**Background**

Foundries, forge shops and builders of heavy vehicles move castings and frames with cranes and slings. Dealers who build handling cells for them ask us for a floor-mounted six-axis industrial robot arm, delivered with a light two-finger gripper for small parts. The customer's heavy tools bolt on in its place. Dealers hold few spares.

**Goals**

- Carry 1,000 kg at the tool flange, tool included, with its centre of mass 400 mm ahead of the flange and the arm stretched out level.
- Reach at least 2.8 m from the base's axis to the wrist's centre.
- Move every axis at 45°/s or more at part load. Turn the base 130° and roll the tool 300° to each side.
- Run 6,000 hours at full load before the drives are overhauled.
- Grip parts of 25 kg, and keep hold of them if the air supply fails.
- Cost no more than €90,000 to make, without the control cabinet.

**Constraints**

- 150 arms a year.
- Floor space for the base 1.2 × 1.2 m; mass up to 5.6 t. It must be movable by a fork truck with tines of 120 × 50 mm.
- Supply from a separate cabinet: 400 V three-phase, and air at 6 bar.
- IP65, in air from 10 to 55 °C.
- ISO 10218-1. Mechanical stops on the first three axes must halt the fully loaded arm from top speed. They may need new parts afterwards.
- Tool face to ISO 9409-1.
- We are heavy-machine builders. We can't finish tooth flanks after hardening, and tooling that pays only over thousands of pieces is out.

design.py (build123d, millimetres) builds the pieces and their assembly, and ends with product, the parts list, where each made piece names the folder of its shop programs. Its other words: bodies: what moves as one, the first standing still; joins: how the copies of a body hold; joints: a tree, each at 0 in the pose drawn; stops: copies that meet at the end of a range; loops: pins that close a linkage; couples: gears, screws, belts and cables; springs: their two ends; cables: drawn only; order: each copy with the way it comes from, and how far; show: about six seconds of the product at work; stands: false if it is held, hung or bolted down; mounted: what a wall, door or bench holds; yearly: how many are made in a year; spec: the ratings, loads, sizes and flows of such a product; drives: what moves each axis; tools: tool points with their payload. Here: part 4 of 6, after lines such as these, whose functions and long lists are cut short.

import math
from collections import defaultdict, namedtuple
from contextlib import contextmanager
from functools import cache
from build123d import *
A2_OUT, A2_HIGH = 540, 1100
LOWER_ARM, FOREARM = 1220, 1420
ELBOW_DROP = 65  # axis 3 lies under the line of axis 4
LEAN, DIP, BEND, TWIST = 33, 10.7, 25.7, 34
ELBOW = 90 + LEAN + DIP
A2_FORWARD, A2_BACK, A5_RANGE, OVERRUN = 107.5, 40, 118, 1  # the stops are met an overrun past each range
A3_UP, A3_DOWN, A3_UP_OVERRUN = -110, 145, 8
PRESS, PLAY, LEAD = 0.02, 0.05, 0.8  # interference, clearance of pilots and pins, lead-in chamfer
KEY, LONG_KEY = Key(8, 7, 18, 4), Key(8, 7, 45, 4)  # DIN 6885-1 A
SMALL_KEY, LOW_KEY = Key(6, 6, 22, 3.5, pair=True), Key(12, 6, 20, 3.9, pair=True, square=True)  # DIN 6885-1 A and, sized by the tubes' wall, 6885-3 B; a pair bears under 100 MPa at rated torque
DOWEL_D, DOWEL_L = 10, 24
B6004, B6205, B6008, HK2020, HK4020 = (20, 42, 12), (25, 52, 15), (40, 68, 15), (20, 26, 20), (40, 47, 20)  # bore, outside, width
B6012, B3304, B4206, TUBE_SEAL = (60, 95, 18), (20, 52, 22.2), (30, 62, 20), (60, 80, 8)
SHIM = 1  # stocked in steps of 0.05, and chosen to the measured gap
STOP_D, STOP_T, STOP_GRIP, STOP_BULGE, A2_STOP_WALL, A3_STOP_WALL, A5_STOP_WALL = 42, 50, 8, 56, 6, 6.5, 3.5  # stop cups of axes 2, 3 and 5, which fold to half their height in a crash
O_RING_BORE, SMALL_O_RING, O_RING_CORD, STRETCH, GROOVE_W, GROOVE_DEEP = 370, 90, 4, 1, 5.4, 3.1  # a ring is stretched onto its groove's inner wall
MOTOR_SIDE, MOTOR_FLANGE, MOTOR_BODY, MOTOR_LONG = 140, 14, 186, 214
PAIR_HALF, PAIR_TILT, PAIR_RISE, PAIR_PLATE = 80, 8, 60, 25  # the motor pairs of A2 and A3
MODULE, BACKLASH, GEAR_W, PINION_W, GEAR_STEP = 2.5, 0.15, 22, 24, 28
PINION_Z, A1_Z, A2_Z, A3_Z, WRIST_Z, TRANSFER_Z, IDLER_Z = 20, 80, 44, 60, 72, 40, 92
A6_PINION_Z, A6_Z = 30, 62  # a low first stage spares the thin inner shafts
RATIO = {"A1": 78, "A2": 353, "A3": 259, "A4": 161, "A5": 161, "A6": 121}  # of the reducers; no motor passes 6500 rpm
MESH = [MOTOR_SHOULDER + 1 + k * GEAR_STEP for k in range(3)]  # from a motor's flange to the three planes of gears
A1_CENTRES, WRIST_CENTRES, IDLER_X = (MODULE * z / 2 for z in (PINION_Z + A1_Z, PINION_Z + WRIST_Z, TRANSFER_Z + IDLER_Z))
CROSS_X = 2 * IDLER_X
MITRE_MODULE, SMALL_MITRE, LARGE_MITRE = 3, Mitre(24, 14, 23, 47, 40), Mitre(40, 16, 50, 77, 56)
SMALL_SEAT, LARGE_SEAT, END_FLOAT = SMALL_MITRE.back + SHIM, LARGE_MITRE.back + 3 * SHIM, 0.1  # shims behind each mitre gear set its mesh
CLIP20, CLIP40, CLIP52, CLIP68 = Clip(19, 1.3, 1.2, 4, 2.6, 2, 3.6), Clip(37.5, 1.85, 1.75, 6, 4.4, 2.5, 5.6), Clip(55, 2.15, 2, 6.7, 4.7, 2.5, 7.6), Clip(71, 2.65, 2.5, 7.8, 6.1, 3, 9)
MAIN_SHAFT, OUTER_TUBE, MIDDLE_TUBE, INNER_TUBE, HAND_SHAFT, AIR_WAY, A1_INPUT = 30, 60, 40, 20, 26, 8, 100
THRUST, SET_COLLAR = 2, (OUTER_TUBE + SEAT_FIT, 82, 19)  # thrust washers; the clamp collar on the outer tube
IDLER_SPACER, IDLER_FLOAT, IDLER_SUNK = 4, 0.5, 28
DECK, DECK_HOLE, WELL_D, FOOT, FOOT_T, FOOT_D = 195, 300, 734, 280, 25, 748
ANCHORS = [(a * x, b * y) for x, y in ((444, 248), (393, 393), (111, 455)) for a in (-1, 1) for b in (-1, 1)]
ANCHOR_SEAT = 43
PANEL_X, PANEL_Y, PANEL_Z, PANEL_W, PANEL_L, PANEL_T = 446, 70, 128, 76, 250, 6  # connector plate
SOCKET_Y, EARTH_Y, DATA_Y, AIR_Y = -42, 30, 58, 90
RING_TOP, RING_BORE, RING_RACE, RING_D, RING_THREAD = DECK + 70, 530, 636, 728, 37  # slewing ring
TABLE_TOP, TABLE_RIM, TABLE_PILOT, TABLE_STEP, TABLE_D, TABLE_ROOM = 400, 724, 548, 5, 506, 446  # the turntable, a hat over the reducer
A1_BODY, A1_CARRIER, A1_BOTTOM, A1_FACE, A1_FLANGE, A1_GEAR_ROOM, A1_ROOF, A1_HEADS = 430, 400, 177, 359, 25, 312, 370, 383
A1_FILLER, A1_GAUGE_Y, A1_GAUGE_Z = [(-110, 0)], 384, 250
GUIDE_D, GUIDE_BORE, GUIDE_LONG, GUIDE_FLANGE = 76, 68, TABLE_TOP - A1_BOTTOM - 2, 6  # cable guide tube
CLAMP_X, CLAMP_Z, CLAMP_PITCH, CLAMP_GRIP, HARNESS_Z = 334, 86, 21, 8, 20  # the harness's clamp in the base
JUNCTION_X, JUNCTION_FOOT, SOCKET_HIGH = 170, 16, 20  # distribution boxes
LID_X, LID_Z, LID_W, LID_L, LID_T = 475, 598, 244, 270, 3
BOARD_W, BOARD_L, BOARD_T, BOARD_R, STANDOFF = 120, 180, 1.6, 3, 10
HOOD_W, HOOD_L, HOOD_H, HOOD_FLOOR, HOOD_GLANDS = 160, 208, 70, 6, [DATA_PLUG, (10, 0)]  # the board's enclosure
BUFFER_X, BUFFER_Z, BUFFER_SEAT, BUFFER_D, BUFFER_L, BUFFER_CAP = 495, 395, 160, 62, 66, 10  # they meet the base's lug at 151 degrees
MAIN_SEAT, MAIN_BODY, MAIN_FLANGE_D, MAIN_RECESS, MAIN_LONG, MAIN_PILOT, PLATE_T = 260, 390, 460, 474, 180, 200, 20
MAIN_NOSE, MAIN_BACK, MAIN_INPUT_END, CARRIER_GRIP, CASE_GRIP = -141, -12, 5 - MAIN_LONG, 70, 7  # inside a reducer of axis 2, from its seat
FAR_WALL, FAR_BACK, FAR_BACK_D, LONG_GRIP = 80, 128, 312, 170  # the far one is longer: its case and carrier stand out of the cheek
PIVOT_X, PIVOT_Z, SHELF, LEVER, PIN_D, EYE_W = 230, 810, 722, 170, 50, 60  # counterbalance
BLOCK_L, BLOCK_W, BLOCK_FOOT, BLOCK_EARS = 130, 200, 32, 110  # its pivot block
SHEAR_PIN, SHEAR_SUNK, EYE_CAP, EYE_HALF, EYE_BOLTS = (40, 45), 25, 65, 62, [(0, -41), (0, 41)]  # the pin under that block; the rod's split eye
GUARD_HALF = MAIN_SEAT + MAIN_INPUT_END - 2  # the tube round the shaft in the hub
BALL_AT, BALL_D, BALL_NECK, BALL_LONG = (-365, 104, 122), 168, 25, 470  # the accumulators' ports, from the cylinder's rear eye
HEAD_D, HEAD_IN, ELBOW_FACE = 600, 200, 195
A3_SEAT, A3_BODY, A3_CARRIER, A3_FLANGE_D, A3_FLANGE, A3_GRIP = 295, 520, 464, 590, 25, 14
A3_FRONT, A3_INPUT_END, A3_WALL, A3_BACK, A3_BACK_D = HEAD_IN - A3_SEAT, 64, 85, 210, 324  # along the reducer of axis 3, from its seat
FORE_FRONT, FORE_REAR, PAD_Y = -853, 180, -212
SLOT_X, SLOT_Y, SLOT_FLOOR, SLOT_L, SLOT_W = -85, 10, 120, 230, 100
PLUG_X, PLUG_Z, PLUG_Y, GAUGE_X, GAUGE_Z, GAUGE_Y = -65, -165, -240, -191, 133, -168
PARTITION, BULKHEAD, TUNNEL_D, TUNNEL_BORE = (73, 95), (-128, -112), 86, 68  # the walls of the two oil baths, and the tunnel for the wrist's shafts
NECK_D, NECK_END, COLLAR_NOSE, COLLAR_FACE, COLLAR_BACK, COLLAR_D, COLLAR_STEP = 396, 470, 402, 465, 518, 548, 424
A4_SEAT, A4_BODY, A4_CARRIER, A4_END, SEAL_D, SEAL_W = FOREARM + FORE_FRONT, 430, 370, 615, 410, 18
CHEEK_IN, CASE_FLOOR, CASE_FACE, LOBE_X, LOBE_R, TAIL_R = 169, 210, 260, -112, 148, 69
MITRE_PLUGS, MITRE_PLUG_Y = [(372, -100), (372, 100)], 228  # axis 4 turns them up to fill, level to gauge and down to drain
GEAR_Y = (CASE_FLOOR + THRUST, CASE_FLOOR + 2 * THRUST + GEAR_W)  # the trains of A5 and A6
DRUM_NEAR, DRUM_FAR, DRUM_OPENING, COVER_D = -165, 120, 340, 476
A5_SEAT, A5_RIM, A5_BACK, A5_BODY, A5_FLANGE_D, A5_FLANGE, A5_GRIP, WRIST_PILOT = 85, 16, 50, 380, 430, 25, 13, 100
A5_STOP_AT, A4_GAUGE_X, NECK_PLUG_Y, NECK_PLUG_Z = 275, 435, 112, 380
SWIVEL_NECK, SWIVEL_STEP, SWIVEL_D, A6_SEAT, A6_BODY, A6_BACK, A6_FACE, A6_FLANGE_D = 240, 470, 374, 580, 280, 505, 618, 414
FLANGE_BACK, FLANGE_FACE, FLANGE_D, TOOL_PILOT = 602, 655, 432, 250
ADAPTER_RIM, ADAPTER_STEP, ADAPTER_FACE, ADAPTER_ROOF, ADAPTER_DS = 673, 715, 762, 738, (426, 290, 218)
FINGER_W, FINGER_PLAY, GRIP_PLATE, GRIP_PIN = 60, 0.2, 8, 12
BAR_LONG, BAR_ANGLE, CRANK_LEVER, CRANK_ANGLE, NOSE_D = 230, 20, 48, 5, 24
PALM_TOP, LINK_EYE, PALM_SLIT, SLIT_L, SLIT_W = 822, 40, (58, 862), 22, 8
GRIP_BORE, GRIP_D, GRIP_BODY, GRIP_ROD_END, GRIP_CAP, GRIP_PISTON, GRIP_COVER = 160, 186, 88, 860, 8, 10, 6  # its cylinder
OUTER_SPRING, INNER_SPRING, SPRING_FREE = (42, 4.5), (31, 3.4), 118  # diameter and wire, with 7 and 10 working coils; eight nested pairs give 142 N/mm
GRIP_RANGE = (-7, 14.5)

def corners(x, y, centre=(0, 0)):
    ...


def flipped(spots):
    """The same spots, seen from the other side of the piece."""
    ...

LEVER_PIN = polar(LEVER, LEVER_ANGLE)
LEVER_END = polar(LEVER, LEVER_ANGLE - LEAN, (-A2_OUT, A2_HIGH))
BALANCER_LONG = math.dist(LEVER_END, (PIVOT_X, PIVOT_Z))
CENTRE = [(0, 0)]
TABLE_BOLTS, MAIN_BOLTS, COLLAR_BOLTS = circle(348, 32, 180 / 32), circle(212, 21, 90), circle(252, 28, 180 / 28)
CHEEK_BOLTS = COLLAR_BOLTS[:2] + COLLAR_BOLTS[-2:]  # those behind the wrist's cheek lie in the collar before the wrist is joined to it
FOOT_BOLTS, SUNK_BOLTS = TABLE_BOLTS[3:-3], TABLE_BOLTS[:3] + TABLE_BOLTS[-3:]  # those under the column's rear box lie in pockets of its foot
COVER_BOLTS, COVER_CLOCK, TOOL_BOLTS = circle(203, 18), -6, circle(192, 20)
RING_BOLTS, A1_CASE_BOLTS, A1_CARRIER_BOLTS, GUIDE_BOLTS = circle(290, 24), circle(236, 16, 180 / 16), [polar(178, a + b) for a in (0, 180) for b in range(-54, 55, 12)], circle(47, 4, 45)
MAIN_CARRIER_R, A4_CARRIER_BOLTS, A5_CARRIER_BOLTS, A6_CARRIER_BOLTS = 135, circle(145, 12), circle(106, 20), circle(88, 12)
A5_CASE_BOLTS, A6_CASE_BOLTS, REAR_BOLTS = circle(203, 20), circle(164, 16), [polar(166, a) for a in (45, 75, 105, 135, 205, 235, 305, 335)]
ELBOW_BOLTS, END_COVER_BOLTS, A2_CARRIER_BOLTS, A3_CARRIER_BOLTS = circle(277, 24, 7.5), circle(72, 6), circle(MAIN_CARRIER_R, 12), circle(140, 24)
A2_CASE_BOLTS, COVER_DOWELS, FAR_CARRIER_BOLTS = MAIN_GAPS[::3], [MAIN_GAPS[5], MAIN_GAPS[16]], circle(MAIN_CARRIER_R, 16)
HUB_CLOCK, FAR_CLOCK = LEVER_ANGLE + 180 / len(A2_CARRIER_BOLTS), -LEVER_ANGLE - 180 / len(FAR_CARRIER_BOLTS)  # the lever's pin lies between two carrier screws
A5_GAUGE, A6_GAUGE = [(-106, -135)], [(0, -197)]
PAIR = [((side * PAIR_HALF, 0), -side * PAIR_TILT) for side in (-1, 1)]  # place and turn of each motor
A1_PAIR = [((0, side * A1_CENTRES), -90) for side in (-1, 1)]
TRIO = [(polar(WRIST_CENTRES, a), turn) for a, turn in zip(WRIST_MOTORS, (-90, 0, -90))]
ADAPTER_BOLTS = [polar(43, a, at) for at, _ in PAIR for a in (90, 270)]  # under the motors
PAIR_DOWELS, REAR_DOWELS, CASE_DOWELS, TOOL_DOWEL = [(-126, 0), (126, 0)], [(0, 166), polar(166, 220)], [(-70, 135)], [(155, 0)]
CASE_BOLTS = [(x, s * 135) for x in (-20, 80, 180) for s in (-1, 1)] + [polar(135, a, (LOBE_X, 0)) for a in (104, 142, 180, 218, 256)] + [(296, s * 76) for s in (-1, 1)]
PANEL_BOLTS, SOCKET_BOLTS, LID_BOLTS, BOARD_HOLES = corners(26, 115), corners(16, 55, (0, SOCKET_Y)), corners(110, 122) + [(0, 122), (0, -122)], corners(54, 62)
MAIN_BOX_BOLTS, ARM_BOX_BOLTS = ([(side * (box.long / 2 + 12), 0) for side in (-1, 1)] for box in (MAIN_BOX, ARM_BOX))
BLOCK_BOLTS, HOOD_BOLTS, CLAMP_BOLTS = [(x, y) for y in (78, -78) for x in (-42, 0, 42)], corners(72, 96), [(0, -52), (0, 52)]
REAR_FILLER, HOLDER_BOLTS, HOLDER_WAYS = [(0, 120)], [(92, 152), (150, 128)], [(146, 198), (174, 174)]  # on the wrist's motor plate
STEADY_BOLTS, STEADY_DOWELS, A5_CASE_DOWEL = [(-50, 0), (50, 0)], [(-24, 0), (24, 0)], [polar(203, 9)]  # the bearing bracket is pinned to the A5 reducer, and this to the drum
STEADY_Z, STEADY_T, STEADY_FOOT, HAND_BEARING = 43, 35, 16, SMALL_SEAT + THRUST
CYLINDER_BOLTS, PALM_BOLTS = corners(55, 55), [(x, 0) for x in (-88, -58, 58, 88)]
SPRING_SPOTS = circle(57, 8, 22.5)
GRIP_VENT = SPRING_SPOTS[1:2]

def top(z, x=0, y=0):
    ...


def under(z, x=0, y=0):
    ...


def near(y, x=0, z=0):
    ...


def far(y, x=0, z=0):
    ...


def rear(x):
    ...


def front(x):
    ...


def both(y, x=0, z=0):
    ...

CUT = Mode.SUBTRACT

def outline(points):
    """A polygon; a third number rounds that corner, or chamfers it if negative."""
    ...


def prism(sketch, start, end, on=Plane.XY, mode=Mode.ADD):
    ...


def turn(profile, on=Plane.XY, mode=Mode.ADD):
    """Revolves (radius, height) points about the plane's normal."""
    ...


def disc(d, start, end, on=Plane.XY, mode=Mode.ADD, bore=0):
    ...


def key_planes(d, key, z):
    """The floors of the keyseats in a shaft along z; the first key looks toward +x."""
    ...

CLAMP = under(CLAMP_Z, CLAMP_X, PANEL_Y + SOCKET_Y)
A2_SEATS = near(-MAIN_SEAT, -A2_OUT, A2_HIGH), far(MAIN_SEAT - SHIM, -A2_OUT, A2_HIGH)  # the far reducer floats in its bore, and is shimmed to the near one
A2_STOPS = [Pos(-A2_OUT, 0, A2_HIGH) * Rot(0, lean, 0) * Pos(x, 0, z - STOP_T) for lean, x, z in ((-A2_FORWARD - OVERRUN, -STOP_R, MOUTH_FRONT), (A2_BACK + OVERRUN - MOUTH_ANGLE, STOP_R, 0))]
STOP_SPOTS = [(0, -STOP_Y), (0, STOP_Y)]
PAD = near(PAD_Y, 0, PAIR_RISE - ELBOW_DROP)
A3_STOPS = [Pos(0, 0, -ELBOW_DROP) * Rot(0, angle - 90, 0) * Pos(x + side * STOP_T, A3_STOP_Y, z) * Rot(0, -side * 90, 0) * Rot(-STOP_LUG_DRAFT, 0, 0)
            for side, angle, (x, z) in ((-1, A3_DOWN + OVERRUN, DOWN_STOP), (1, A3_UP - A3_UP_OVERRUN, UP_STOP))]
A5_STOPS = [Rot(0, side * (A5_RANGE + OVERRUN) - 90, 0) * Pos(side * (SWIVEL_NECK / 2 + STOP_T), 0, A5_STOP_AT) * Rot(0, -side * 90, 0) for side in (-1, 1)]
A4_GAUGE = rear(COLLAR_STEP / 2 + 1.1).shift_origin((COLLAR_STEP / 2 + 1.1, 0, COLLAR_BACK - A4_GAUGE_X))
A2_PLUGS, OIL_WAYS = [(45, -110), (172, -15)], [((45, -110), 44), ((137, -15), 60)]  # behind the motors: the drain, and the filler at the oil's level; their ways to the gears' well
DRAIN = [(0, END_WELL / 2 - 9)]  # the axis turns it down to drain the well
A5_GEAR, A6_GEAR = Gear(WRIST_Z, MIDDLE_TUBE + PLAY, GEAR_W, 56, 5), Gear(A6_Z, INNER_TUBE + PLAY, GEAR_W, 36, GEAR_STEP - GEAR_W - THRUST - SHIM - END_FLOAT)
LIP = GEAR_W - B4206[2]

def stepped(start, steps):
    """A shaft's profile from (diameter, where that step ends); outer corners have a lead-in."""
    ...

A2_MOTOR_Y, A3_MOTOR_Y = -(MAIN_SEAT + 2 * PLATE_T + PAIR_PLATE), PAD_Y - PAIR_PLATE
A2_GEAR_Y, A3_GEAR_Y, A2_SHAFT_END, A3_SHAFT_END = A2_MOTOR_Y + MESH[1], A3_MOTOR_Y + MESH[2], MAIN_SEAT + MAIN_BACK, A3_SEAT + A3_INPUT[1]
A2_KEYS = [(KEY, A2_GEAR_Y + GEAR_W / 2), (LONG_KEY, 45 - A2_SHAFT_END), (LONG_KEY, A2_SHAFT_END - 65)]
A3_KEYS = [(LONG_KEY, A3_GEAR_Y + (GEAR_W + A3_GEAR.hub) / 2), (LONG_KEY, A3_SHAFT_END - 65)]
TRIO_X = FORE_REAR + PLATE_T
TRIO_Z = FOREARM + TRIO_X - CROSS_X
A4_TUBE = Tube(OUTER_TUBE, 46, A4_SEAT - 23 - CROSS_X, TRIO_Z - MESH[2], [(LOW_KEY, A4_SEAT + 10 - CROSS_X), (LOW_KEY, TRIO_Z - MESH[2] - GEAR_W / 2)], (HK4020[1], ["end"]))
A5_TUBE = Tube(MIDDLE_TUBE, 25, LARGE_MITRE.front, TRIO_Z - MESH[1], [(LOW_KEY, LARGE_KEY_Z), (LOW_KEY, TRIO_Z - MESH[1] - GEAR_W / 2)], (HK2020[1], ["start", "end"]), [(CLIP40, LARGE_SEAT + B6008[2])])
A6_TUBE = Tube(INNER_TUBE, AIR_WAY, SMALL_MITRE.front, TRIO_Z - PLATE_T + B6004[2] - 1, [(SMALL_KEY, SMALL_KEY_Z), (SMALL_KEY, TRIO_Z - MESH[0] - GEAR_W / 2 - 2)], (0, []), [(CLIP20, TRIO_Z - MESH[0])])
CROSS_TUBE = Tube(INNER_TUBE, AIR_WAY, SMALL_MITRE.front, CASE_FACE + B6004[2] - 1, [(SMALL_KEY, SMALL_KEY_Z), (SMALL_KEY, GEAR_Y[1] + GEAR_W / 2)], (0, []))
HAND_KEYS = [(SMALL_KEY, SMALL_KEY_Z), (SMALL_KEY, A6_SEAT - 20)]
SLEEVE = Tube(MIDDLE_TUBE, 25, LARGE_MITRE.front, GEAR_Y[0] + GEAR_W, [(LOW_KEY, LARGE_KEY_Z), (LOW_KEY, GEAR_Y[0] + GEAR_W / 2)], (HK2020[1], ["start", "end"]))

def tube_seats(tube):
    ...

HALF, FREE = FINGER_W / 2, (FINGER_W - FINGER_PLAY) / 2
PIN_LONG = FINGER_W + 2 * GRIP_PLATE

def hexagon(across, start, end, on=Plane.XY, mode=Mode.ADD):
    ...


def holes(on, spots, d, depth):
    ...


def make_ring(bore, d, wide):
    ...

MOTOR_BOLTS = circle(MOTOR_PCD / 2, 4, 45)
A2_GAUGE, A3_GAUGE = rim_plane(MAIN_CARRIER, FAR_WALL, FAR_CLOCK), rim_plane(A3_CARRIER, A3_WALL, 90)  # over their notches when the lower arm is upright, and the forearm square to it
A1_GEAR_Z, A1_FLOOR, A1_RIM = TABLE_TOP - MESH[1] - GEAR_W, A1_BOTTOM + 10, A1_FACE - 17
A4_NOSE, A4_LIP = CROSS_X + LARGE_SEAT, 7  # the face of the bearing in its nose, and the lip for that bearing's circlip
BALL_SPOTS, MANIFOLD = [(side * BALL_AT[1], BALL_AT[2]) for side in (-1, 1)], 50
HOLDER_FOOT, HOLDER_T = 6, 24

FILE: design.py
def make_clamp_collar():  # its two screws are left out
    with BuildPart() as part:
        add(make_ring(*SET_COLLAR))
        prism(outline(corners(20, 0.8, (SET_COLLAR[0] / 2, 0))), 0, SET_COLLAR[2], mode=CUT)
    return part.part


def make_standoff():
    with BuildPart() as part:
        hexagon(5.5, 0, STANDOFF)
        disc(3, -LID_T, 0)
        disc(3, STANDOFF - 7, STANDOFF, mode=CUT)
    return part.part


def nose_travel(angle):
    return CRANK_LEVER * (math.sin(math.radians(CRANK_ANGLE)) - math.sin(math.radians(CRANK_ANGLE - angle)))


GRIP_STROKE = [round(nose_travel(a), 1) for a in GRIP_RANGE]
GRIP_FLOOR = GRIP_CAP - GRIP_BODY
PISTON_TOP = GRIP_FLOOR - GRIP_STROKE[0] + GRIP_PISTON
SPRING_FITTED = -GRIP_COVER - PISTON_TOP


def make_gripper_cylinder():  # air behind the piston opens the jaws, the springs in its cover shut them
    with BuildPart() as part:
        disc(GRIP_D, -GRIP_BODY, 0)
        disc(GRIP_BORE, GRIP_FLOOR, PISTON_TOP + GRIP_STROKE[1], mode=CUT)
        disc(GRIP_BORE - 12, GRIP_FLOOR - 1, GRIP_FLOOR, mode=CUT)
        disc(20, PISTON_TOP, 0, mode=CUT)
        holes(under(PISTON_TOP), SPRING_SPOTS, OUTER_SPRING[0] + 0.6, SPRING_FITTED)
        holes(top(0), GRIP_VENT, 5, GRIP_COVER)
        holes(top(0), CYLINDER_BOLTS, 10, 20)
        holes(under(-GRIP_BODY), CENTRE, 12, GRIP_CAP)
    return part.part


def make_gripper_spring(d, wire):
    return make_ring(d - 2 * wire, d, SPRING_FITTED)


def make_breather():
    with BuildPart() as part:
        disc(8, -8, 0)
        hexagon(12, 0, 6)
        disc(4, -8, 6, mode=CUT)
    return part.part


def make_gripper_piston():
    with BuildPart() as part:
        turn(stepped(PISTON_TOP - GRIP_PISTON, [(GRIP_BORE - 2 * PLAY, PISTON_TOP), (20 - PLAY, GRIP_ROD_END - ADAPTER_ROOF)]))
        holes(top(GRIP_ROD_END - ADAPTER_ROOF), CENTRE, 12, 23)
    return part.part


# ================================================================ where each copy lies, in the order of assembly
PLACES, BODIES, JOINS, ORDER = defaultdict(list), defaultdict(list), [], [[]]


def xyz(vector):
    return [round(v, 4) for v in vector]


def point(frame, *at):
    return xyz((frame * Pos(*at)).position)


def way(frame, *along):
    return [round(v, 7) for v in (frame * Pos(*along)).position - frame.position]


def at(frame, on, spots=CENTRE):
    return [frame * on.location * Pos(spot) for spot in spots]


def copies(piece, body, *places):
    names = [f"{piece}-{len(PLACES[piece]) + k + 1}" for k in range(len(places))]
    PLACES[piece] += places
    BODIES[body] += names
    return names


def step(names, frame, travel):
    """The copies come in along the frame's z: from above, or from below if travel is negative."""
    ORDER[-1].append({"put": names, "from": way(frame, 0, 0, math.copysign(1, travel)), "travel": abs(travel)})


def pressed(names, into):  # keys, mitre and transfer gears are only a light press and get retaining compound; O-rings are stretched on
    JOINS.extend([name, into[0], "press"] for name in names)


def fit(piece, body, places, travel, into=None):
    places = places if isinstance(places, list) else [places]
    names = copies(piece, body, *places)
    step(names, places[0], travel)
    if into:
        pressed(names, into)
    return names


LOCKED = ("Cap screw M3x6", "Cap screw M5x16", "Cap screw M10x30", "Cap screw M12x60", "Button screw M8x16")  # these turn, shake or close a hole into a gear chamber


def screws(kind, body, frame, on, spots):
    return fit(kind + ", thread lock" * (kind in LOCKED), body, at(frame, on, spots), int(kind.split("x")[-1]) + 2)


def screws_from_side(kind, body, frame, on, spots, spread=1):
    """Screws that are brought in from the side, past something that overhangs their holes. spread turns their ways off the x axis."""
    for name, spot in zip(copies(kind, body, *at(frame, on, spots)), spots):
        ORDER[-1].append({"put": [name], "path": [way(frame * on.location, 0, 0, int(kind.split("x")[-1]) + 1), way(frame * on.location, spot[0], spread * spot[1])]})


def diamond_pins(body, frame, on, spots, toward, into):
    for place, (x, y) in zip(at(frame, on.offset(-DOWEL_L / 2), spots), spots):
        fit("Diamond pin", body, place * Rot(0, 0, math.degrees(math.atan2(toward[1] - y, toward[0] - x))), 20, into)


def dowels(body, frame, on, spots, into):
    """A round dowel locates, a diamond pin clocks."""
    fit("Dowel", body, at(frame, on.offset(-DOWEL_L / 2), spots[:1]), 20, into)
    diamond_pins(body, frame, on, spots[1:], spots[0], into)


def fit_keys(body, frame, d, seats, shaft):
    for key, z in seats:
        for on in key_planes(d, key, z):
            fit({SMALL_KEY: "Small key", KEY: "Key", LONG_KEY: "Long key", LOW_KEY: "Low key"}[key], body, at(frame, on), 8, shaft)


def bearing(name, place, travel, outer_body, inner_body, housing):
    """Both rings go in together; the outer one is pressed into its housing. Gives the inner one."""
    outer, inner = copies(f"{name} outer ring", outer_body, place), copies(f"{name} inner ring", inner_body, place)
    step(outer + inner, place, travel)
    pressed(outer, housing)
    return inner


@contextmanager
def bench(name):
    ORDER.append([])
    yield ["@" + name]
    steps = ORDER.pop()
    ORDER[-1].append({"group": name, "steps": steps})


JOINTS, COUPLES, DRIVEN_BY, MOTOR_AT = [], [], {}, {}
SPIN, OVER = (lambda angle: Rot(0, 0, angle)), Rot(180, 0, 0)


def hinge(name, on, frame, moves=None, **more):
    JOINTS.append({"name": name, "type": "hinge", "on": on, "moves": moves or name, "at": point(frame, 0, 0, 0), "axis": way(frame, 0, 0, 1), **more})


def couple(follows, drive, ratio, follower, driver, **more):
    COUPLES.append({"follows": follows, "drive": drive, "ratio": ratio, "between": [follower[0], driver[0]], **more})


def meshing(line, teeth, phase, other):
    """How a gear of `other` teeth is turned, to mesh with one that is turned by phase and sees it at the angle line."""
    return line + 180 + (180 - (phase - line) * teeth) / other


def motor(name, body, seat, spot, turned_by, plane, gear, teeth, shaft):
    """A servo motor with its pinion in one of the three planes of gears."""
    piece, small = (("A6 pinion", A6_PINION_Z), ("Pinion", PINION_Z), ("Long pinion", PINION_Z))[plane]
    place = seat * Pos(spot) * SPIN(turned_by)
    spun = seat * Pos(spot) * SPIN(meshing(math.degrees(math.atan2(spot[1], spot[0])), teeth, 0, small))
    with bench(name) as group:
        stator, rotor = copies("Motor stator", body, place), copies("Motor rotor", name, spun)
        step(stator + rotor + copies("Motor resolver cap", body, place), place, 50)
        teeth_at = spun * Pos(0, 0, 1 - MESH[plane])
        pinion = fit(piece, name, teeth_at * (OVER if plane else Pos(0, 0, -PINION_W)), 60 if plane else -60, rotor)
    step(group, place, 110)
    screws("Cap screw M10x30", body, place, top(MOTOR_FLANGE), MOTOR_BOLTS)
    hinge(name, body, place)
    couple(name, shaft, -teeth / small, pinion, gear)
    DRIVEN_BY.setdefault(name[:2], stator + rotor)
    MOTOR_AT[name] = place


def adapter(body, place, seat):
    dowels(body, place, top(0), PAIR_DOWELS, seat)
    fit("Motor adapter", body, place, 60)
    screws("Cap screw M10x30", body, place, top(PAIR_PLATE - 15), ADAPTER_BOLTS)


def reducer(axis, place, case_body, carrier_body, input_body, clock=0, input_turn=0):
    return [copies(f"{axis} reducer {part}", body, place * SPIN(angle)) for part, body, angle in (("case", case_body, 0), ("carrier", carrier_body, clock), ("input", input_body, input_turn))]


def lidded(piece, body, place, name, ring="O-ring"):
    """A cover with the O-ring in its groove."""
    with bench(name) as group:
        cover = fit(piece, body, place, 50)
        fit(ring, body, place * Pos(0, 0, GROOVE_DEEP / 2), -20, cover)
    step(group, place, 90)
    return cover


def end_cover(piece, body, place, name):
    lidded(piece, body, place, name, "Small O-ring")
    screws("Cap screw M10x40", body, place, top(PLATE_T), END_COVER_BOLTS)
    fit("Oil plug", body, at(place, top(PLATE_T), DRAIN), 20)


WORLD = Location()
ARM = Pos(-A2_OUT, 0, A2_HIGH) * Rot(0, LEAN, 0)
FORE = ARM * Pos(0, 0, LOWER_ARM) * Rot(0, -LEAN - DIP, 0) * Pos(0, 0, ELBOW_DROP)
WRIST = FORE * Pos(-FOREARM, 0, 0)
SWIVEL = WRIST * Rot(0, -90 - BEND, 0)
HAND = SWIVEL * SPIN(-TWIST)

# ---------------------------------------------------------------- base and axis 1
with bench("base with its clamp") as group:
    base = fit("Base", "base", WORLD, 100)
    fit("Harness clamp", "base", CLAMP.location, 120)
    screws("Cap screw M10x30", "base", WORLD, CLAMP.offset(CLAMP_GRIP), CLAMP_BOLTS)
step(group, WORLD, 100)
fit("Gauge cartridge", "base", far(A1_GAUGE_Y, 0, A1_GAUGE_Z).location, 20)
anchors = fit("Anchor screw", "base", at(WORLD, top(ANCHOR_SEAT), ANCHORS), 75)
PANEL = Pos(PANEL_X, PANEL_Y, PANEL_Z)
fit("Connector plate", "base", PANEL, 30)
screws("Cap screw M5x16", "base", PANEL, top(PANEL_T), PANEL_BOLTS)
for piece, y in (("Motor socket", SOCKET_Y), ("Earth stud", EARTH_Y), ("Data socket", DATA_Y), ("Air fitting", AIR_Y)):
    fit(piece, "base", PANEL * Pos(0, y, PANEL_T), 30)
screws("Cap screw M5x16", "base", PANEL, top(PANEL_T + 10), SOCKET_BOLTS)
case, carrier, a1_input = reducer("A1", WORLD, "base", "column", "A1 input")
step(case + carrier + a1_input, WORLD, 240)
screws("Cap screw M16x50", "base", WORLD, top(DECK + A1_FLANGE), A1_CASE_BOLTS)
a1_gear = fit("A1 summing gear", "A1 input", Pos(0, 0, A1_GEAR_Z), 80, a1_input)
step(copies("Slewing bearing inner ring", "base", WORLD) + copies("Slewing bearing outer ring", "column", WORLD), WORLD, 220)
screws("Cap screw M16x80", "base", WORLD, top(RING_TOP - 18), RING_BOLTS)
fit("A1 shim", "column", Pos(0, 0, A1_FACE - SHIM), 100)
fit("Turntable", "column", WORLD, 150)
screws("Cap screw M16x50", "column", WORLD, top(FOOT), SUNK_BOLTS)
screws("Cap screw M16x50", "column", WORLD, top(A1_HEADS), A1_CARRIER_BOLTS)
fit("Oil plug", "column", at(WORLD, top(TABLE_TOP), A1_FILLER), 20)
fit("Cable guide", "column", Pos(0, 0, TABLE_TOP), GUIDE_LONG + 25)
screws("Cap screw M5x16", "column", WORLD, top(TABLE_TOP + GUIDE_FLANGE), GUIDE_BOLTS)
hinge("A1", "base", Pos(0, 0, (DECK + RING_TOP) / 2), "column", range=[-150, 150])
hinge("A1 input", "column", Pos(0, 0, (A1_FLOOR + A1_GEAR_Z) / 2))
couple("A1 input", "A1", RATIO["A1"], a1_input, carrier, unit=True)
for k, (spot, turned_by) in enumerate(A1_PAIR):
    motor(f"A1 rotor {k + 1}", "column", Pos(0, 0, TABLE_TOP), spot, turned_by, 1, a1_gear, A1_Z, "A1 input")
LOW_BOX = Pos(JUNCTION_X, 0, TABLE_TOP) * SPIN(90)
fit("Main distribution box", "column", LOW_BOX, 60)
screws("Cap screw M10x30", "column", LOW_BOX, top(JUNCTION_FOOT), MAIN_BOX_BOLTS)
column = fit("Column", "column", WORLD, 400)
screws_from_side("Button screw M16x70", "column", WORLD, top(FOOT + FOOT_T), FOOT_BOLTS, spread=5)
ORDER[-1].append({"put": copies("Stop tube", "column", far(0, BUFFER_X, BUFFER_Z).location), "from": [0, 0, 1], "travel": 480})
for side, on in zip(("near", "far"), both(BUFFER_SEAT, BUFFER_X, BUFFER_Z)):
    with bench(f"{side} stop buffer") as group:
        buffer = fit("Stop buffer", "column", on.location, 40, column)
        fit("Stop buffer cap", "column", on.location, 40, buffer)
    step(group, on.location, 100)
for stop in A2_STOPS:
    fit("A2 stop cup", "column", at(stop, top(0), STOP_SPOTS), 20)
    screws("Cap screw M10x30", "column", stop, top(STOP_GRIP), STOP_SPOTS)
LID = Pos(LID_X, 0, LID_Z)
with bench("resolver box") as group:
    fit("Box lid", "column", LID, 20)
    fit("Standoff", "column", at(LID, under(0), BOARD_HOLES), 10)
    fit("Resolver board", "column", at(LID, under(-STANDOFF)), 20)
    screws("Cap screw M3x6", "column", LID, under(-STANDOFF - BOARD_T), BOARD_HOLES)
    fit("Board enclosure", "column", LID, -80)
    screws("Cap screw M5x16", "column", LID, top(LID_T), HOOD_BOLTS)
    fit("Cable gland M20", "column", at(LID, under(-HOOD_H), HOOD_GLANDS), 20)
step(group, LID, 250)
screws("Cap screw M5x16", "column", LID, top(LID_T), LID_BOLTS)
BLOCK = Pos(PIVOT_X, 0, SHELF)
fit("Shear pin", "column", BLOCK * Pos(0, 0, -SHEAR_SUNK), 30, column)
block = fit("Pivot block", "column", BLOCK, 200)
screws("Cap screw M20x60", "column", BLOCK, top(BLOCK_FOOT), BLOCK_BOLTS)

# ---------------------------------------------------------------- axis 2 and the counterbalance
BALANCER = Pos(PIVOT_X, 0, PIVOT_Z) * Rot(0, math.degrees(math.atan2(LEVER_END[1] - PIVOT_Z, PIVOT_X - LEVER_END[0])), 0)
ROD_AT = BALANCER * Pos(-BALANCER_LONG, 0, 0)
with bench("counterbalance") as group:
    step(copies("Counterbalance barrel", "balancer", BALANCER) + copies("Counterbalance rod", "balancer rod", ROD_AT) + copies("Counterbalance eye cap", "balancer rod", ROD_AT), WORLD, 100)
    screws("Cap screw M24x100", "balancer rod", ROD_AT, front(-EYE_CAP), EYE_BOLTS)
step(group, Rot(0, 12, 0), 600)
pivot_pin = copies("Pivot pin", "column", far(0, PIVOT_X, PIVOT_Z).location)
ORDER[-1].append({"put": pivot_pin, "path": [[0, BLOCK_EARS + 5, 0], [0, 0, 200]]})
pressed(pivot_pin, block)
KEEPER = near(-BLOCK_EARS / 2, PIVOT_X, PIVOT_Z).location
fit("Keeper washer", "column", KEEPER, 10)
screws("Cap screw M10x30", "column", KEEPER, top(4), CENTRE)
ORDER[-1].append({"put": copies("Accumulator", "balancer", *at(BALANCER, rear(BALL_AT[0]), BALL_SPOTS)), "path": [way(BALANCER, 235, 0, 0), [0, 0, 700]]})
lower_arm = copies("Lower arm", "lower arm", ARM)
step(lower_arm, Rot(0, -20, 0), 600)
fit("Lever pin", "lower arm", at(ARM, far(0, *LEVER_PIN)), 480, lower_arm)
NEAR_UNIT, FAR_UNIT = (on.location for on in both(MAIN_SEAT, -A2_OUT, A2_HIGH))
NEAR_CARRIER, FAR_CARRIER = NEAR_UNIT * SPIN(HUB_CLOCK - LEAN), FAR_UNIT * SPIN(FAR_CLOCK + LEAN)
case, carrier, a2_input = reducer("A2", NEAR_UNIT, "column", "lower arm", "A2 input", HUB_CLOCK - LEAN)
step(case + carrier + a2_input, NEAR_UNIT, 260)
screws("Cap screw M20x100", "lower arm", NEAR_CARRIER, top(CARRIER_GRIP - MAIN_LONG), A2_CARRIER_BOLTS)
screws("Cap screw M12x30", "column", NEAR_UNIT, top(CASE_GRIP), A2_CASE_BOLTS)
dowels("column", NEAR_UNIT, top(PLATE_T), COVER_DOWELS, case)
fit("Shaft guard", "lower arm", far(-GUARD_HALF, -A2_OUT, A2_HIGH).location, 480, carrier)
fit("A2 shim", "column", A2_SEATS[1].location, 90)
case, carrier, a2_input = reducer("A2 far", FAR_UNIT, "column", "lower arm", "A2 input", FAR_CLOCK + LEAN)
step(case + carrier + a2_input, FAR_UNIT, 260)
screws("Cap screw M20x200", "lower arm", FAR_CARRIER, top(LONG_GRIP - MAIN_LONG), FAR_CARRIER_BOLTS)
screws("Cap screw M12x40", "column", FAR_UNIT, top(PLATE_T), MAIN_BOLTS + A2_CASE_BOLTS)
fit("Gauge cartridge", "column", at(FAR_UNIT, A2_GAUGE), 20)
A2_AXIS = far(0, -A2_OUT, A2_HIGH).location
with bench("A2 cross shaft") as group:
    shaft = fit("A2 shaft", "A2 input", A2_AXIS, 50)
    fit_keys("A2 input", A2_AXIS, MAIN_SHAFT, A2_KEYS, shaft)
    a2_gear = fit("A2 summing gear", "A2 input", A2_AXIS * Pos(0, 0, A2_GEAR_Y), -60, shaft)
step(group, A2_AXIS, -600)
fit("End washer", "A2 input", A2_AXIS * Pos(0, 0, A2_SHAFT_END), 160)
screws("Cap screw M10x30", "A2 input", A2_AXIS, top(A2_SHAFT_END + 3), CENTRE)
NEAR_PLATE = NEAR_UNIT * Pos(0, 0, PLATE_T)
shoulder_plate = lidded("Shoulder plate", "column", NEAR_PLATE, "near shoulder plate")
end_cover("Shoulder cover", "lower arm", FAR_CARRIER * Pos(0, 0, FAR_BACK), "far shoulder plate")
screws("Button screw M12x60", "column", NEAR_PLATE, top(PLATE_T), MAIN_BOLTS)
fit("Oil plug", "column", at(NEAR_PLATE, top(PLATE_T), A2_PLUGS), 20)
pressed(bearing("Bearing 6205", NEAR_PLATE * Pos(0, 0, PLATE_T - B6205[2]), 60, "column", "A2 input", shoulder_plate), shaft)
adapter("column", NEAR_PLATE * Pos(0, 0, PLATE_T), shoulder_plate)
hinge("A2", "column", near(0, -A2_OUT, A2_HIGH).location, "lower arm", range=[LEAN - A2_BACK, LEAN + A2_FORWARD])
hinge("A2 input", "column", NEAR_PLATE * Pos(0, 0, 12))
couple("A2 input", "A2", RATIO["A2"], a2_input, carrier, unit=True)
for k, (spot, turned_by) in enumerate(PAIR):
    motor(f"A2 rotor {k + 1}", "column", near(A2_MOTOR_Y, -A2_OUT, A2_HIGH).location, spot, turned_by, 1, a2_gear, A2_Z, "A2 input")
hinge("balancer", "column", far(0, PIVOT_X, PIVOT_Z).location)
JOINTS.append({"name": "balancer rod", "type": "slide", "on": "balancer", "moves": "balancer rod", "at": point(BALANCER, -475, 0, 0), "axis": way(BALANCER, -1, 0, 0),
               "range": [625 - BALANCER_LONG, 920 - BALANCER_LONG]})
LOOPS = [{"between": ["balancer rod", "lower arm"], "at": [LEVER_END[0], 0, LEVER_END[1]], "axis": [0, 1, 0]}]

# ---------------------------------------------------------------- axis 3
A3_AXIS, HEAD = FORE * far(0, 0, -ELBOW_DROP).location, ARM * far(A3_SEAT, 0, LOWER_ARM).location
HIGH_BOX = FORE * Pos(SLOT_X, SLOT_Y, SLOT_FLOOR)
a3_case, carrier, a3_input = reducer("A3", HEAD, "lower arm", "forearm", "A3 input", -LEAN - DIP, -LEAN - DIP)
step(a3_case + carrier + a3_input, HEAD, 200)
screws("Cap screw M16x50", "lower arm", HEAD, top(A3_GRIP), ELBOW_BOLTS)
with bench("forearm with its shaft") as group:
    forearm = fit("Forearm", "forearm", FORE, 50)
    inner = bearing("Bearing 6205", A3_AXIS * Pos(0, 0, PAD_Y), -60, "forearm", "A3 input", forearm)
    with bench("A3 shaft and gear") as inside:
        shaft = fit("A3 shaft", "A3 input", A3_AXIS, 50)
        fit_keys("A3 input", A3_AXIS, MAIN_SHAFT, A3_KEYS, shaft)
        a3_gear = fit("A3 summing gear", "A3 input", A3_AXIS * Pos(0, 0, A3_GEAR_Y + GEAR_W) * OVER, 120, shaft)
    ORDER[-1].append({"put": inside, "path": [way(FORE, *move) for move in ((0, 45, 0), (-15, 0, 0), (0, 0, -62), (0, 175, 0), (7, 0, 62), (0, 220, 0))]})  # it dips under the tunnel
    pressed(inner, shaft)
    fit("Distribution box", "forearm", HIGH_BOX, 150)
    screws("Cap screw M10x30", "forearm", HIGH_BOX, top(JUNCTION_FOOT), ARM_BOX_BOLTS)
    for stop in A3_STOPS:
        fit("A3 stop cup", "forearm", FORE * stop, 40)
        screws("Cap screw M10x30", "forearm", FORE * stop, top(STOP_GRIP), CENTRE)
    fit("Oil plug", "forearm", at(FORE, near(PLUG_Y, PLUG_X, PLUG_Z)), 20)
    fit("Blanking plug", "forearm", at(FORE, near(GAUGE_Y, GAUGE_X, GAUGE_Z)), 60)
step(group, A3_AXIS, -150)
screws("Cap screw M20x200", "forearm", A3_AXIS, top(ELBOW_FACE + LONG_GRIP), A3_CARRIER_BOLTS)
fit("End washer", "A3 input", A3_AXIS * Pos(0, 0, A3_SHAFT_END), 160)
screws("Cap screw M10x30", "A3 input", A3_AXIS, top(A3_SHAFT_END + 3), CENTRE)
end_cover("Elbow cover", "forearm", A3_AXIS * Pos(0, 0, A3_SEAT + A3_BACK), "elbow plate")
fit("Gauge cartridge", "lower arm", at(HEAD, A3_GAUGE), 20)
adapter("forearm", FORE * PAD.location, forearm)
hinge("A3", "lower arm", FORE * near(A3_SEAT - 60, 0, -ELBOW_DROP).location, "forearm", range=[A3_UP - ELBOW, A3_DOWN - ELBOW])
hinge("A3 input", "forearm", FORE * near(0, 0, -ELBOW_DROP).location)
couple("A3 input", "A3", RATIO["A3"], a3_input, carrier, unit=True)
for k, ((x, _), turned_by) in enumerate(PAIR):
    motor(f"A3 rotor {k + 1}", "forearm", FORE * near(A3_MOTOR_Y, 0, -ELBOW_DROP).location, (x, PAIR_RISE), turned_by, 2, a3_gear, A3_Z, "A3 input")

# ---------------------------------------------------------------- the wrist, built on a bench
A4_AXIS, A5_AXIS, DRUM_AXIS = WRIST * rear(0).location, WRIST * far(0).location, SWIVEL * far(0).location
LONG_AXIS, CROSS_AXIS, IDLER_AXIS = WRIST * rear(CROSS_X).location, WRIST * far(0, CROSS_X).location, WRIST * far(0, IDLER_X).location
CROSS_TURN = [180 / mitre.teeth for mitre in (LARGE_MITRE, SMALL_MITRE)]  # each pair: the train of A5, then that of A6
IDLER_TURN = [meshing(180, TRANSFER_Z, a, IDLER_Z) for a in CROSS_TURN]
END_TURN = [meshing(180, IDLER_Z, a, TRANSFER_Z) for a in IDLER_TURN]
HAND_TURN = 90 + 180 / SMALL_MITRE.teeth - (END_TURN[1] - (180 - BEND))


def needle_bearing(size, place, travel, body, housing):
    cup = copies(f"Needle bearing {size} cup", body, place)
    step(cup + copies(f"Needle bearing {size} needles", body, place), place, travel)
    pressed(cup, housing)


def needles(frame, tube, body, housing, size="HK2020"):
    for start, _ in tube_seats(tube):
        needle_bearing(size, frame * Pos(0, 0, start + (start == tube.start)), -30 if start == tube.start else 30, body, housing)


def bushes(body, frame, shaft, *depths):
    for depth in depths:
        fit("Pipe bush", body, frame * Pos(0, 0, SMALL_MITRE.front + depth), -depth - 15, shaft)


def circlip(piece, body, place, travel, into):
    JOINS.append([*fit(piece, body, place, travel), *into, "snap"])


def mitre_packing(body, frame, travel, washer="Thrust washer"):
    """The washer and the shim behind a small mitre gear."""
    for piece, z in [(washer, SMALL_SEAT), ("Small shim ring", SMALL_MITRE.back)][::1 if travel < 0 else -1]:
        fit(piece, body, frame * Pos(0, 0, z), travel)


def mitre_from_neck(piece, body, place, drop, shaft):
    """In through the neck's open end, then up onto its shaft."""
    gear = copies(piece, body, place)
    ORDER[-1].append({"put": gear, "path": [way(WRIST, 0, -drop, 0), way(WRIST, 220, 0, 0)]})
    pressed(gear, shaft)
    return gear

with bench("wrist") as wrist:
    wrist_body = fit("Wrist body", "wrist", WRIST, 50)
    for stop in A5_STOPS:
        fit("A5 stop cup", "wrist", WRIST * stop, 40)
        screws("Cap screw M10x30", "wrist", WRIST * stop, top(STOP_GRIP), CENTRE)
    with bench("hand") as group:
        swivel = fit("Swivel housing", "swivel", SWIVEL, 50)
        diamond_pins("swivel", DRUM_AXIS, top(A5_SEAT), A5_CASE_DOWEL, (0, 0), swivel)
        a5_case, carrier, a5_input = reducer("A5", DRUM_AXIS, "swivel", "wrist", "A5 input", 90 + BEND, 90 + BEND + END_TURN[0])
        step(a5_case + carrier + a5_input, DRUM_AXIS, 100)
        screws("Cap screw M12x40", "swivel", DRUM_AXIS, top(A5_SEAT + A5_GRIP), A5_CASE_BOLTS)
        needles(A5_AXIS, SLEEVE, "A5 input", a5_input)
        dowels("swivel", SWIVEL, near(A5_BACK, 0, STEADY_Z + STEADY_T / 2), STEADY_DOWELS, a5_case)
    ORDER[-1].append({"put": group, "path": [way(WRIST, 0, -470, 0)]})
    screws("Cap screw M16x50", "wrist", A5_AXIS, top(CASE_FLOOR - 19), A5_CARRIER_BOLTS)
    SLEEVE_AT, CROSS_AT, AXLE_AT = CROSS_AXIS * SPIN(CROSS_TURN[0]), CROSS_AXIS * SPIN(CROSS_TURN[1]), A5_AXIS * SPIN(END_TURN[1])
    with bench("cross sleeve") as group:
        sleeve = fit("Cross sleeve", "A5 sleeve", SLEEVE_AT, 50)
        fit("Spacer sleeve", "A5 sleeve", CROSS_AXIS * Pos(0, 0, LARGE_SEAT + B6008[2]), 170)
        for y, travel in ((LARGE_SEAT, -60), (CASE_FLOOR - B6008[2], 60)):
            pressed(bearing("Bearing 6008", CROSS_AXIS * Pos(0, 0, y), travel, "wrist", "A5 sleeve", wrist_body), sleeve)
        needles(CROSS_AXIS, SLEEVE, "A5 sleeve", sleeve)
        fit("Large shim ring", "A5 sleeve", CROSS_AXIS * Pos(0, 0, LARGE_MITRE.back), -40)
        fit_keys("A5 sleeve", SLEEVE_AT, MIDDLE_TUBE, SLEEVE.keys, sleeve)
    sleeve_mitre = mitre_from_neck("Large mitre gear", "A5 sleeve", SLEEVE_AT, 8, sleeve)
    step(group, CROSS_AXIS, 250)
    with bench("cross shaft and bush") as group:
        cross_shaft = fit("Cross shaft", "A6 cross shaft", CROSS_AT, 50)
        bushes("A6 cross shaft", CROSS_AT, cross_shaft, 0)
    step(group, CROSS_AXIS, 270)
    for piece, z in (("Thrust washer", SMALL_SEAT), ("Small shim ring", SMALL_MITRE.back)):
        ORDER[-1].append({"put": copies(piece, "A6 cross shaft", CROSS_AXIS * Pos(0, 0, z)), "path": [way(WRIST, 0, -30, 0), way(WRIST, 220, 0, 0)]})
    for on in key_planes(INNER_TUBE, *CROSS_TUBE.keys[0]):
        key = copies("Small key", "A6 cross shaft", CROSS_AT * on.location)
        ORDER[-1].append({"put": key, "path": [way(CROSS_AT * on.location, 0, 0, 8), way(WRIST, 0, 0, 25), way(WRIST, 220, 0, 0)]})
        pressed(key, cross_shaft)
    cross_mitre = mitre_from_neck("Small mitre gear", "A6 cross shaft", CROSS_AT, 26, cross_shaft)
    with bench("axle on axis 5") as group:
        axle = fit("Cross shaft", "A6 axle", AXLE_AT, 50)
        bushes("A6 axle", AXLE_AT, axle, 0)
        fit_keys("A6 axle", AXLE_AT, INNER_TUBE, CROSS_TUBE.keys[:1], axle)
        axle_mitre = fit("Small mitre gear", "A6 axle", AXLE_AT, -40, axle)
        mitre_packing("A6 axle", A5_AXIS, 250)
    step(group, A5_AXIS, -470)
    fit("Idler pin", "wrist", IDLER_AXIS * Pos(0, 0, CASE_FLOOR - IDLER_SUNK), 100, wrist_body)
    TRAINS = []
    for k, (axis, first, last, shafts) in enumerate((("A5", "A5 sleeve", "A5 input", (sleeve, a5_input)), ("A6", "A6 cross shaft", "A6 axle", (cross_shaft, axle)))):
        level, ends = Pos(0, 0, GEAR_Y[k]), []
        for body, frame, shaft in zip((first, last), (CROSS_AXIS * SPIN(CROSS_TURN[k]), A5_AXIS * SPIN(END_TURN[k])), shafts):
            if k:
                fit("Thrust washer", body, frame * level * Pos(0, 0, -THRUST), 60)
                fit_keys(body, frame, INNER_TUBE, CROSS_TUBE.keys[1:], shaft)
            ends.append(fit(f"{axis} transfer gear", body, frame * level, 80, shaft))
        fit("Idler spacer", "wrist", IDLER_AXIS * level * Pos(0, 0, LIP - IDLER_SPACER), 80)
        with bench(f"{axis} idler gear") as group:
            idler = fit("Idler gear", f"{axis} idler", IDLER_AXIS * SPIN(IDLER_TURN[k]) * level, 30)
            bearing("Bearing 4206", IDLER_AXIS * level * Pos(0, 0, LIP), 30, f"{axis} idler", "wrist", idler)
        step(group, IDLER_AXIS, 80)
        TRAINS.append((axis, first, last, ends, idler))
    for body, frame in (("A6 cross shaft", CROSS_AXIS), ("A6 axle", A5_AXIS)):
        fit("Support washer", body, frame * Pos(0, 0, CASE_FACE - THRUST), 30)
    fit("Idler spacer", "wrist", IDLER_AXIS * Pos(0, 0, CASE_FACE - THRUST), 30)
    CASE = A5_AXIS * Pos(0, 0, CASE_FACE)
    diamond_pins("wrist", CASE, top(0), CASE_DOWELS, (IDLER_X, 0), wrist_body)
    with bench("gear case cover") as group:
        cover = fit("Gear case cover", "wrist", CASE, 30)
        for x, body, shaft in ((CROSS_X, "A6 cross shaft", cross_shaft), (0, "A6 axle", axle)):
            pressed(bearing("Bearing 6004", CASE * Pos(x, 0, 0), -30, "wrist", body, cover), shaft)
    step(group, CASE, 40)
    screws("Cap screw M10x40", "wrist", CASE, top(PLATE_T), CASE_BOLTS)
    fit("Oil plug", "wrist", CASE * Pos(LOBE_X, 100, PLATE_T), 20)
    fit("Oil plug", "wrist", at(WRIST, far(MITRE_PLUG_Y), MITRE_PLUGS), 20)
    fit("Gauge cartridge", "wrist", at(CASE, top(PLATE_T), A5_GAUGE), 20)
    HAND_AT = SWIVEL * SPIN(HAND_TURN)
    with bench("hand shaft") as group:
        bracket = fit("Bearing bracket", "swivel", SWIVEL * Pos(0, 0, STEADY_Z), 30)
        inner = bearing("Bearing 3304", SWIVEL * Pos(0, 0, HAND_BEARING), -40, "swivel", "A6 input", bracket)
        circlip("Bore circlip 52", "swivel", SWIVEL * Pos(0, 0, HAND_BEARING - CLIP52.thick), -20, bracket)
        hand_shaft = fit("Hand shaft", "A6 input", HAND_AT, 80, inner)
        bushes("A6 input", HAND_AT, hand_shaft, 0)
        mitre_packing("A6 input", SWIVEL, -40, "Support washer")
        fit_keys("A6 input", HAND_AT, INNER_TUBE, HAND_KEYS, hand_shaft)
        hand_mitre = fit("Small mitre gear", "A6 input", HAND_AT, -40, hand_shaft)
    ORDER[-1].append({"put": group, "path": [way(SWIVEL, 0, -36, 0), way(SWIVEL, 0, 0, 580)]})  # past the rim of the reducer, then into its well
    screws("Cap screw M10x30", "swivel", SWIVEL, near(A5_BACK - STEADY_FOOT, 0, STEADY_Z + STEADY_T / 2), STEADY_BOLTS)
    case, a6_carrier, a6_input = reducer("A6", SWIVEL, "swivel", "flange", "A6 input", -TWIST, HAND_TURN)
    step(case + a6_carrier + a6_input, SWIVEL, 120)
    screws("Cap screw M12x40", "swivel", SWIVEL, top(A6_SEAT + PLATE_T), A6_CASE_BOLTS)
    fit("Sealing grommet", "flange", HAND * Pos(0, 0, A6_FACE - 4), 20, a6_carrier)
    pipes = [fit("Cross air pipe", "wrist", frame, 310) for frame in (A5_AXIS, CROSS_AXIS)]
    for x, pipe in zip((0, CROSS_X), pipes):
        fit("Pipe union", "wrist", CASE * Pos(x, 0, PLATE_T), 20, pipe)
    mitre_from_neck("Rotary elbow", "wrist", CROSS_AXIS, 14, pipes[1])
    elbow = copies("Rotary elbow", "swivel", SWIVEL * SPIN(90))
    step(elbow, DRUM_AXIS, -200)
    fit("Hand air pipe", "swivel", SWIVEL, 660, elbow)
    fit("Gauge cartridge", "swivel", at(SWIVEL, under(A6_SEAT), A6_GAUGE), 20)
    fit("Oil plug", "swivel", at(SWIVEL, far(NECK_PLUG_Y, 0, NECK_PLUG_Z)), 20)
    tool_flange = fit("Tool flange", "flange", HAND, 60)
    screws("Cap screw M16x50", "flange", HAND, top(FLANGE_FACE - 23), A6_CARRIER_BOLTS)
    COVER = SWIVEL * near(DRUM_NEAR).location * SPIN(COVER_CLOCK)
    lidded("Wrist cover", "swivel", COVER, "drum cover")
    screws("Button screw M20x40", "swivel", COVER, top(PLATE_T), COVER_BOLTS)
    with bench("A4 gear unit") as group:
        case, a4_carrier, a4_input = reducer("A4", A4_AXIS, "forearm", "wrist", "A4 shaft")
        step(case + a4_carrier + a4_input, A4_AXIS, 50)
        with bench("collar and seal") as inside:
            collar = fit("Collar", "forearm", at(WRIST, front(COLLAR_BACK)), 50)
            fit("Shaft seal", "forearm", A4_AXIS * Pos(0, 0, COLLAR_BACK - 10 - SEAL_W), 50, collar)
            fit("Gauge cartridge", "forearm", at(WRIST * front(COLLAR_BACK).location, A4_GAUGE), 20)
        step(inside, A4_AXIS, -130)
        screws("Button screw M12x120", "forearm", WRIST, front(COLLAR_FACE), CHEEK_BOLTS)
        inner = bearing("Bearing 6008", A4_AXIS * Pos(0, 0, A4_NOSE), -40, "wrist", "A5 shaft", a4_carrier)
        circlip("Bore circlip 68", "wrist", A4_AXIS * Pos(0, 0, A4_NOSE - CLIP68.thick), -20, a4_carrier)
        with bench("middle shaft") as inside:
            a5_shaft = fit("A5 shaft", "A5 shaft", LONG_AXIS, 50, inner)
            circlip("Shaft circlip 40", "A5 shaft", LONG_AXIS * Pos(0, 0, LARGE_SEAT + B6008[2]), -60, a5_shaft)
        step(inside, LONG_AXIS, 260)
        fit("Large shim ring", "A5 shaft", LONG_AXIS * Pos(0, 0, LARGE_MITRE.back), -40)
        needles(LONG_AXIS, A5_TUBE, "A5 shaft", a5_shaft)
        fit_keys("A5 shaft", LONG_AXIS, MIDDLE_TUBE, A5_TUBE.keys[:1], a5_shaft)
        a5_mitre = fit("Large mitre gear", "A5 shaft", LONG_AXIS, -50, a5_shaft)
        with bench("inner shaft") as inside:
            a6_shaft = fit("A6 shaft", "A6 shaft", LONG_AXIS, 50)
            bushes("A6 shaft", LONG_AXIS, a6_shaft, 600, 0)
            mitre_packing("A6 shaft", LONG_AXIS, -40)
            fit_keys("A6 shaft", LONG_AXIS, INNER_TUBE, A6_TUBE.keys[:1], a6_shaft)
            a6_mitre = fit("Small mitre gear", "A6 shaft", LONG_AXIS, -40, a6_shaft)
        step(inside, LONG_AXIS, -1280)
    step(group, A4_AXIS, 150)
    screws("Cap screw M20x100", "wrist", A4_AXIS, top(NECK_END + CARRIER_GRIP), A4_CARRIER_BOLTS)
    with bench("outer shaft") as group:
        a4_shaft = fit("A4 shaft", "A4 shaft", LONG_AXIS, 50, a4_input)
        needles(LONG_AXIS, A4_TUBE, "A4 shaft", a4_shaft, "HK4020")
        JOINS.append([*fit("Clamp collar", "A4 shaft", LONG_AXIS * Pos(0, 0, A4_END - CROSS_X), -100), *a4_shaft, "clamp"])
        fit_keys("A4 shaft", LONG_AXIS, OUTER_TUBE, A4_TUBE.keys[:1], a4_shaft)
    step(group, LONG_AXIS, 1100)
    fit_keys("A5 shaft", LONG_AXIS, MIDDLE_TUBE, A5_TUBE.keys[1:], a5_shaft)
step(wrist, A4_AXIS, -1080)
screws_from_side("Button screw M12x120", "forearm", WRIST, front(COLLAR_FACE), [spot for spot in COLLAR_BOLTS if spot not in CHEEK_BOLTS])
TUBE_SEAT = FORE * rear(PARTITION[1] - B6012[2]).location
fit("Tube seal", "forearm", TUBE_SEAT * Pos(0, 0, -TUBE_SEAL[2] - 1), 140, forearm)
pressed(bearing("Bearing 6012", TUBE_SEAT, 130, "forearm", "A4 shaft", forearm), a4_shaft)
fit_keys("A4 shaft", LONG_AXIS, OUTER_TUBE, A4_TUBE.keys[1:], a4_shaft)
A6_GEAR_AT, A5_GEAR_AT, A4_GEAR_AT = (LONG_AXIS * Pos(0, 0, TRIO_Z - plane - GEAR_W) for plane in MESH)
REAR_GEARS = [fit("A4 drive gear", "A4 shaft", A4_GEAR_AT, 130, a4_shaft), fit("A5 drive gear", "A5 shaft", A5_GEAR_AT, 130)]
fit("Thrust washer", "A6 shaft", A6_GEAR_AT * Pos(0, 0, -A6_GEAR.hub - SHIM - THRUST), 60)
fit("Small shim ring", "A6 shaft", A6_GEAR_AT * Pos(0, 0, -A6_GEAR.hub - SHIM), 60)  # it sets the inner shaft's end float
fit_keys("A6 shaft", LONG_AXIS, INNER_TUBE, A6_TUBE.keys[1:], a6_shaft)
REAR_GEARS.append(fit("A6 drive gear", "A6 shaft", A6_GEAR_AT, 130))
JOINS += [[*gear, *shaft, "glue"] for gear, shaft in zip(REAR_GEARS[1:], (a5_shaft, a6_shaft))]
circlip("Shaft circlip 20", "A6 shaft", A6_GEAR_AT * Pos(0, 0, GEAR_W), 30, a6_shaft)
REAR = FORE * rear(FORE_REAR).location
dowels("forearm", REAR, top(0), REAR_DOWELS, forearm)
with bench("wrist motor plate") as group:
    rear_plate = fit("Wrist motor plate", "forearm", REAR, 30)
    pressed(bearing("Bearing 6004", REAR, -30, "forearm", "A6 shaft", rear_plate), a6_shaft)
step(group, REAR, 40)
screws("Cap screw M10x30", "forearm", REAR, top(PLATE_T - 11), REAR_BOLTS)
fit("Pipe union", "forearm", at(REAR, top(PLATE_T)), 20, fit("Long air pipe", "forearm", LONG_AXIS, 1300))
fit("Oil plug", "forearm", at(REAR, top(PLATE_T), REAR_FILLER), 20)
fit("Conduit holder", "forearm", at(REAR, top(PLATE_T)), 20)
screws("Cap screw M5x16", "forearm", REAR, top(PLATE_T + HOLDER_FOOT), HOLDER_BOLTS)

hinge("A4", "forearm", A4_AXIS * Pos(0, 0, 555), "wrist", range=[-350, 350])
hinge("A5", "wrist", WRIST * near(A5_SEAT).location, "swivel", range=[-A5_RANGE - BEND, A5_RANGE - BEND])
hinge("A6", "swivel", SWIVEL * Pos(0, 0, 555), "flange", range=[TWIST - 350, TWIST + 350])
hinge("A4 shaft", "forearm", A4_AXIS * Pos(0, 0, A4_END - 5))
hinge("A5 shaft", "wrist", A4_AXIS * Pos(0, 0, A4_NOSE + 7))
hinge("A6 shaft", "wrist", A4_AXIS * Pos(0, 0, A4_NOSE - 20))
hinge("A6 input", "swivel", SWIVEL * Pos(0, 0, HAND_BEARING + 6))
# The wrist is coupled: the motor of A5 also turns with A4, and that of A6 with both. A couple, and a drive's "with", name one joint only
couple("A4 shaft", "A4", RATIO["A4"], a4_input, a4_carrier, unit=True)
couple("A5 input", "A5", RATIO["A5"], a5_input, a5_case, unit=True)
couple("A6 input", "A6", RATIO["A6"], a6_input, a6_carrier, unit=True)
couple("A6 axle", "A6 input", -1, axle_mitre, hand_mitre)
for (axis, first, last, ends, idler), y in zip(TRAINS, GEAR_Y):
    for body, frame in ((last, A5_AXIS), (f"{axis} idler", IDLER_AXIS), (first, CROSS_AXIS)):
        hinge(body, "wrist", frame * Pos(0, 0, y + GEAR_W / 2))
    couple(f"{axis} idler", last, -TRANSFER_Z / IDLER_Z, idler, ends[1])
    couple(first, f"{axis} idler", -IDLER_Z / TRANSFER_Z, ends[0], idler)
couple("A5 shaft", "A5 sleeve", -1, a5_mitre, sleeve_mitre)
couple("A6 shaft", "A6 cross shaft", -1, a6_mitre, cross_mitre)
for axis, plane, (spot, turned_by), gear, teeth in zip(("A4", "A5", "A6"), (2, 1, 0), TRIO, REAR_GEARS, (WRIST_Z, WRIST_Z, A6_Z)):
    motor(f"{axis} rotor", "forearm", FORE * rear(TRIO_X).location, spot, turned_by, plane, gear, teeth, f"{axis} shaft")

# ---------------------------------------------------------------- gripper
FINGERS = [HAND * SPIN(angle) * near(0).location for angle in (0, 180)]
SIDES = (Pos(0, 0, HALF), Pos(0, 0, -HALF - GRIP_PLATE))


def pinned(body, finger, spots):
    """Headed pins from the near side, each kept by a screw in its far end."""
    spots = [(-x if finger else x, y) for x, y in spots]
    fit("Finger pin", body, at(FINGERS[0], top(PIN_LONG / 2), spots), PIN_LONG + 5)
    screws("Button screw M8x16", body, FINGERS[0], under(-PIN_LONG / 2), flipped(spots))


dowels("flange", HAND, top(FLANGE_FACE), TOOL_DOWEL, tool_flange)
with bench("gripper drive") as group:
    fit("Gripper adapter", "flange", HAND, 50)
    cylinder, piston = copies("Gripper cylinder", "flange", HAND * Pos(0, 0, ADAPTER_ROOF)), copies("Gripper piston", "drawbar", HAND * Pos(0, 0, ADAPTER_ROOF))
    SPRING_SEATS = at(HAND, top(ADAPTER_ROOF + PISTON_TOP), SPRING_SPOTS)
    SPRINGS = [{"copy": copy, "from": ["drawbar", point(seat, 0, 0, 0)], "to": ["flange", point(seat, 0, 0, SPRING_FITTED)]}
               for piece in ("Outer gripper spring", "Inner gripper spring") for copy, seat in zip(copies(piece, "flange", *SPRING_SEATS), SPRING_SEATS)]
    step(cylinder + piston + [spring["copy"] for spring in SPRINGS], HAND, -230)
    fit("Breather", "flange", at(HAND, top(ADAPTER_FACE), GRIP_VENT), 20)
    screws("Cap screw M10x30", "flange", HAND, top(ADAPTER_FACE - 11), CYLINDER_BOLTS)
    fit("Rotary union", "flange", at(HAND, under(ADAPTER_ROOF - GRIP_BODY)), 20)
step(group, HAND, 40)
screws("Cap screw M12x40", "flange", HAND, top(ADAPTER_RIM), TOOL_BOLTS)
step(copies("Palm", "flange", FINGERS[0]), HAND, 120)
screws("Cap screw M10x55", "flange", HAND, top(PALM_TOP - 19), PALM_BOLTS)
step(copies("Drawbar", "drawbar", FINGERS[0]), HAND, 40)
screws("Cap screw M12x60", "drawbar", HAND, top(GRIP_ROD_END + 40), CENTRE)
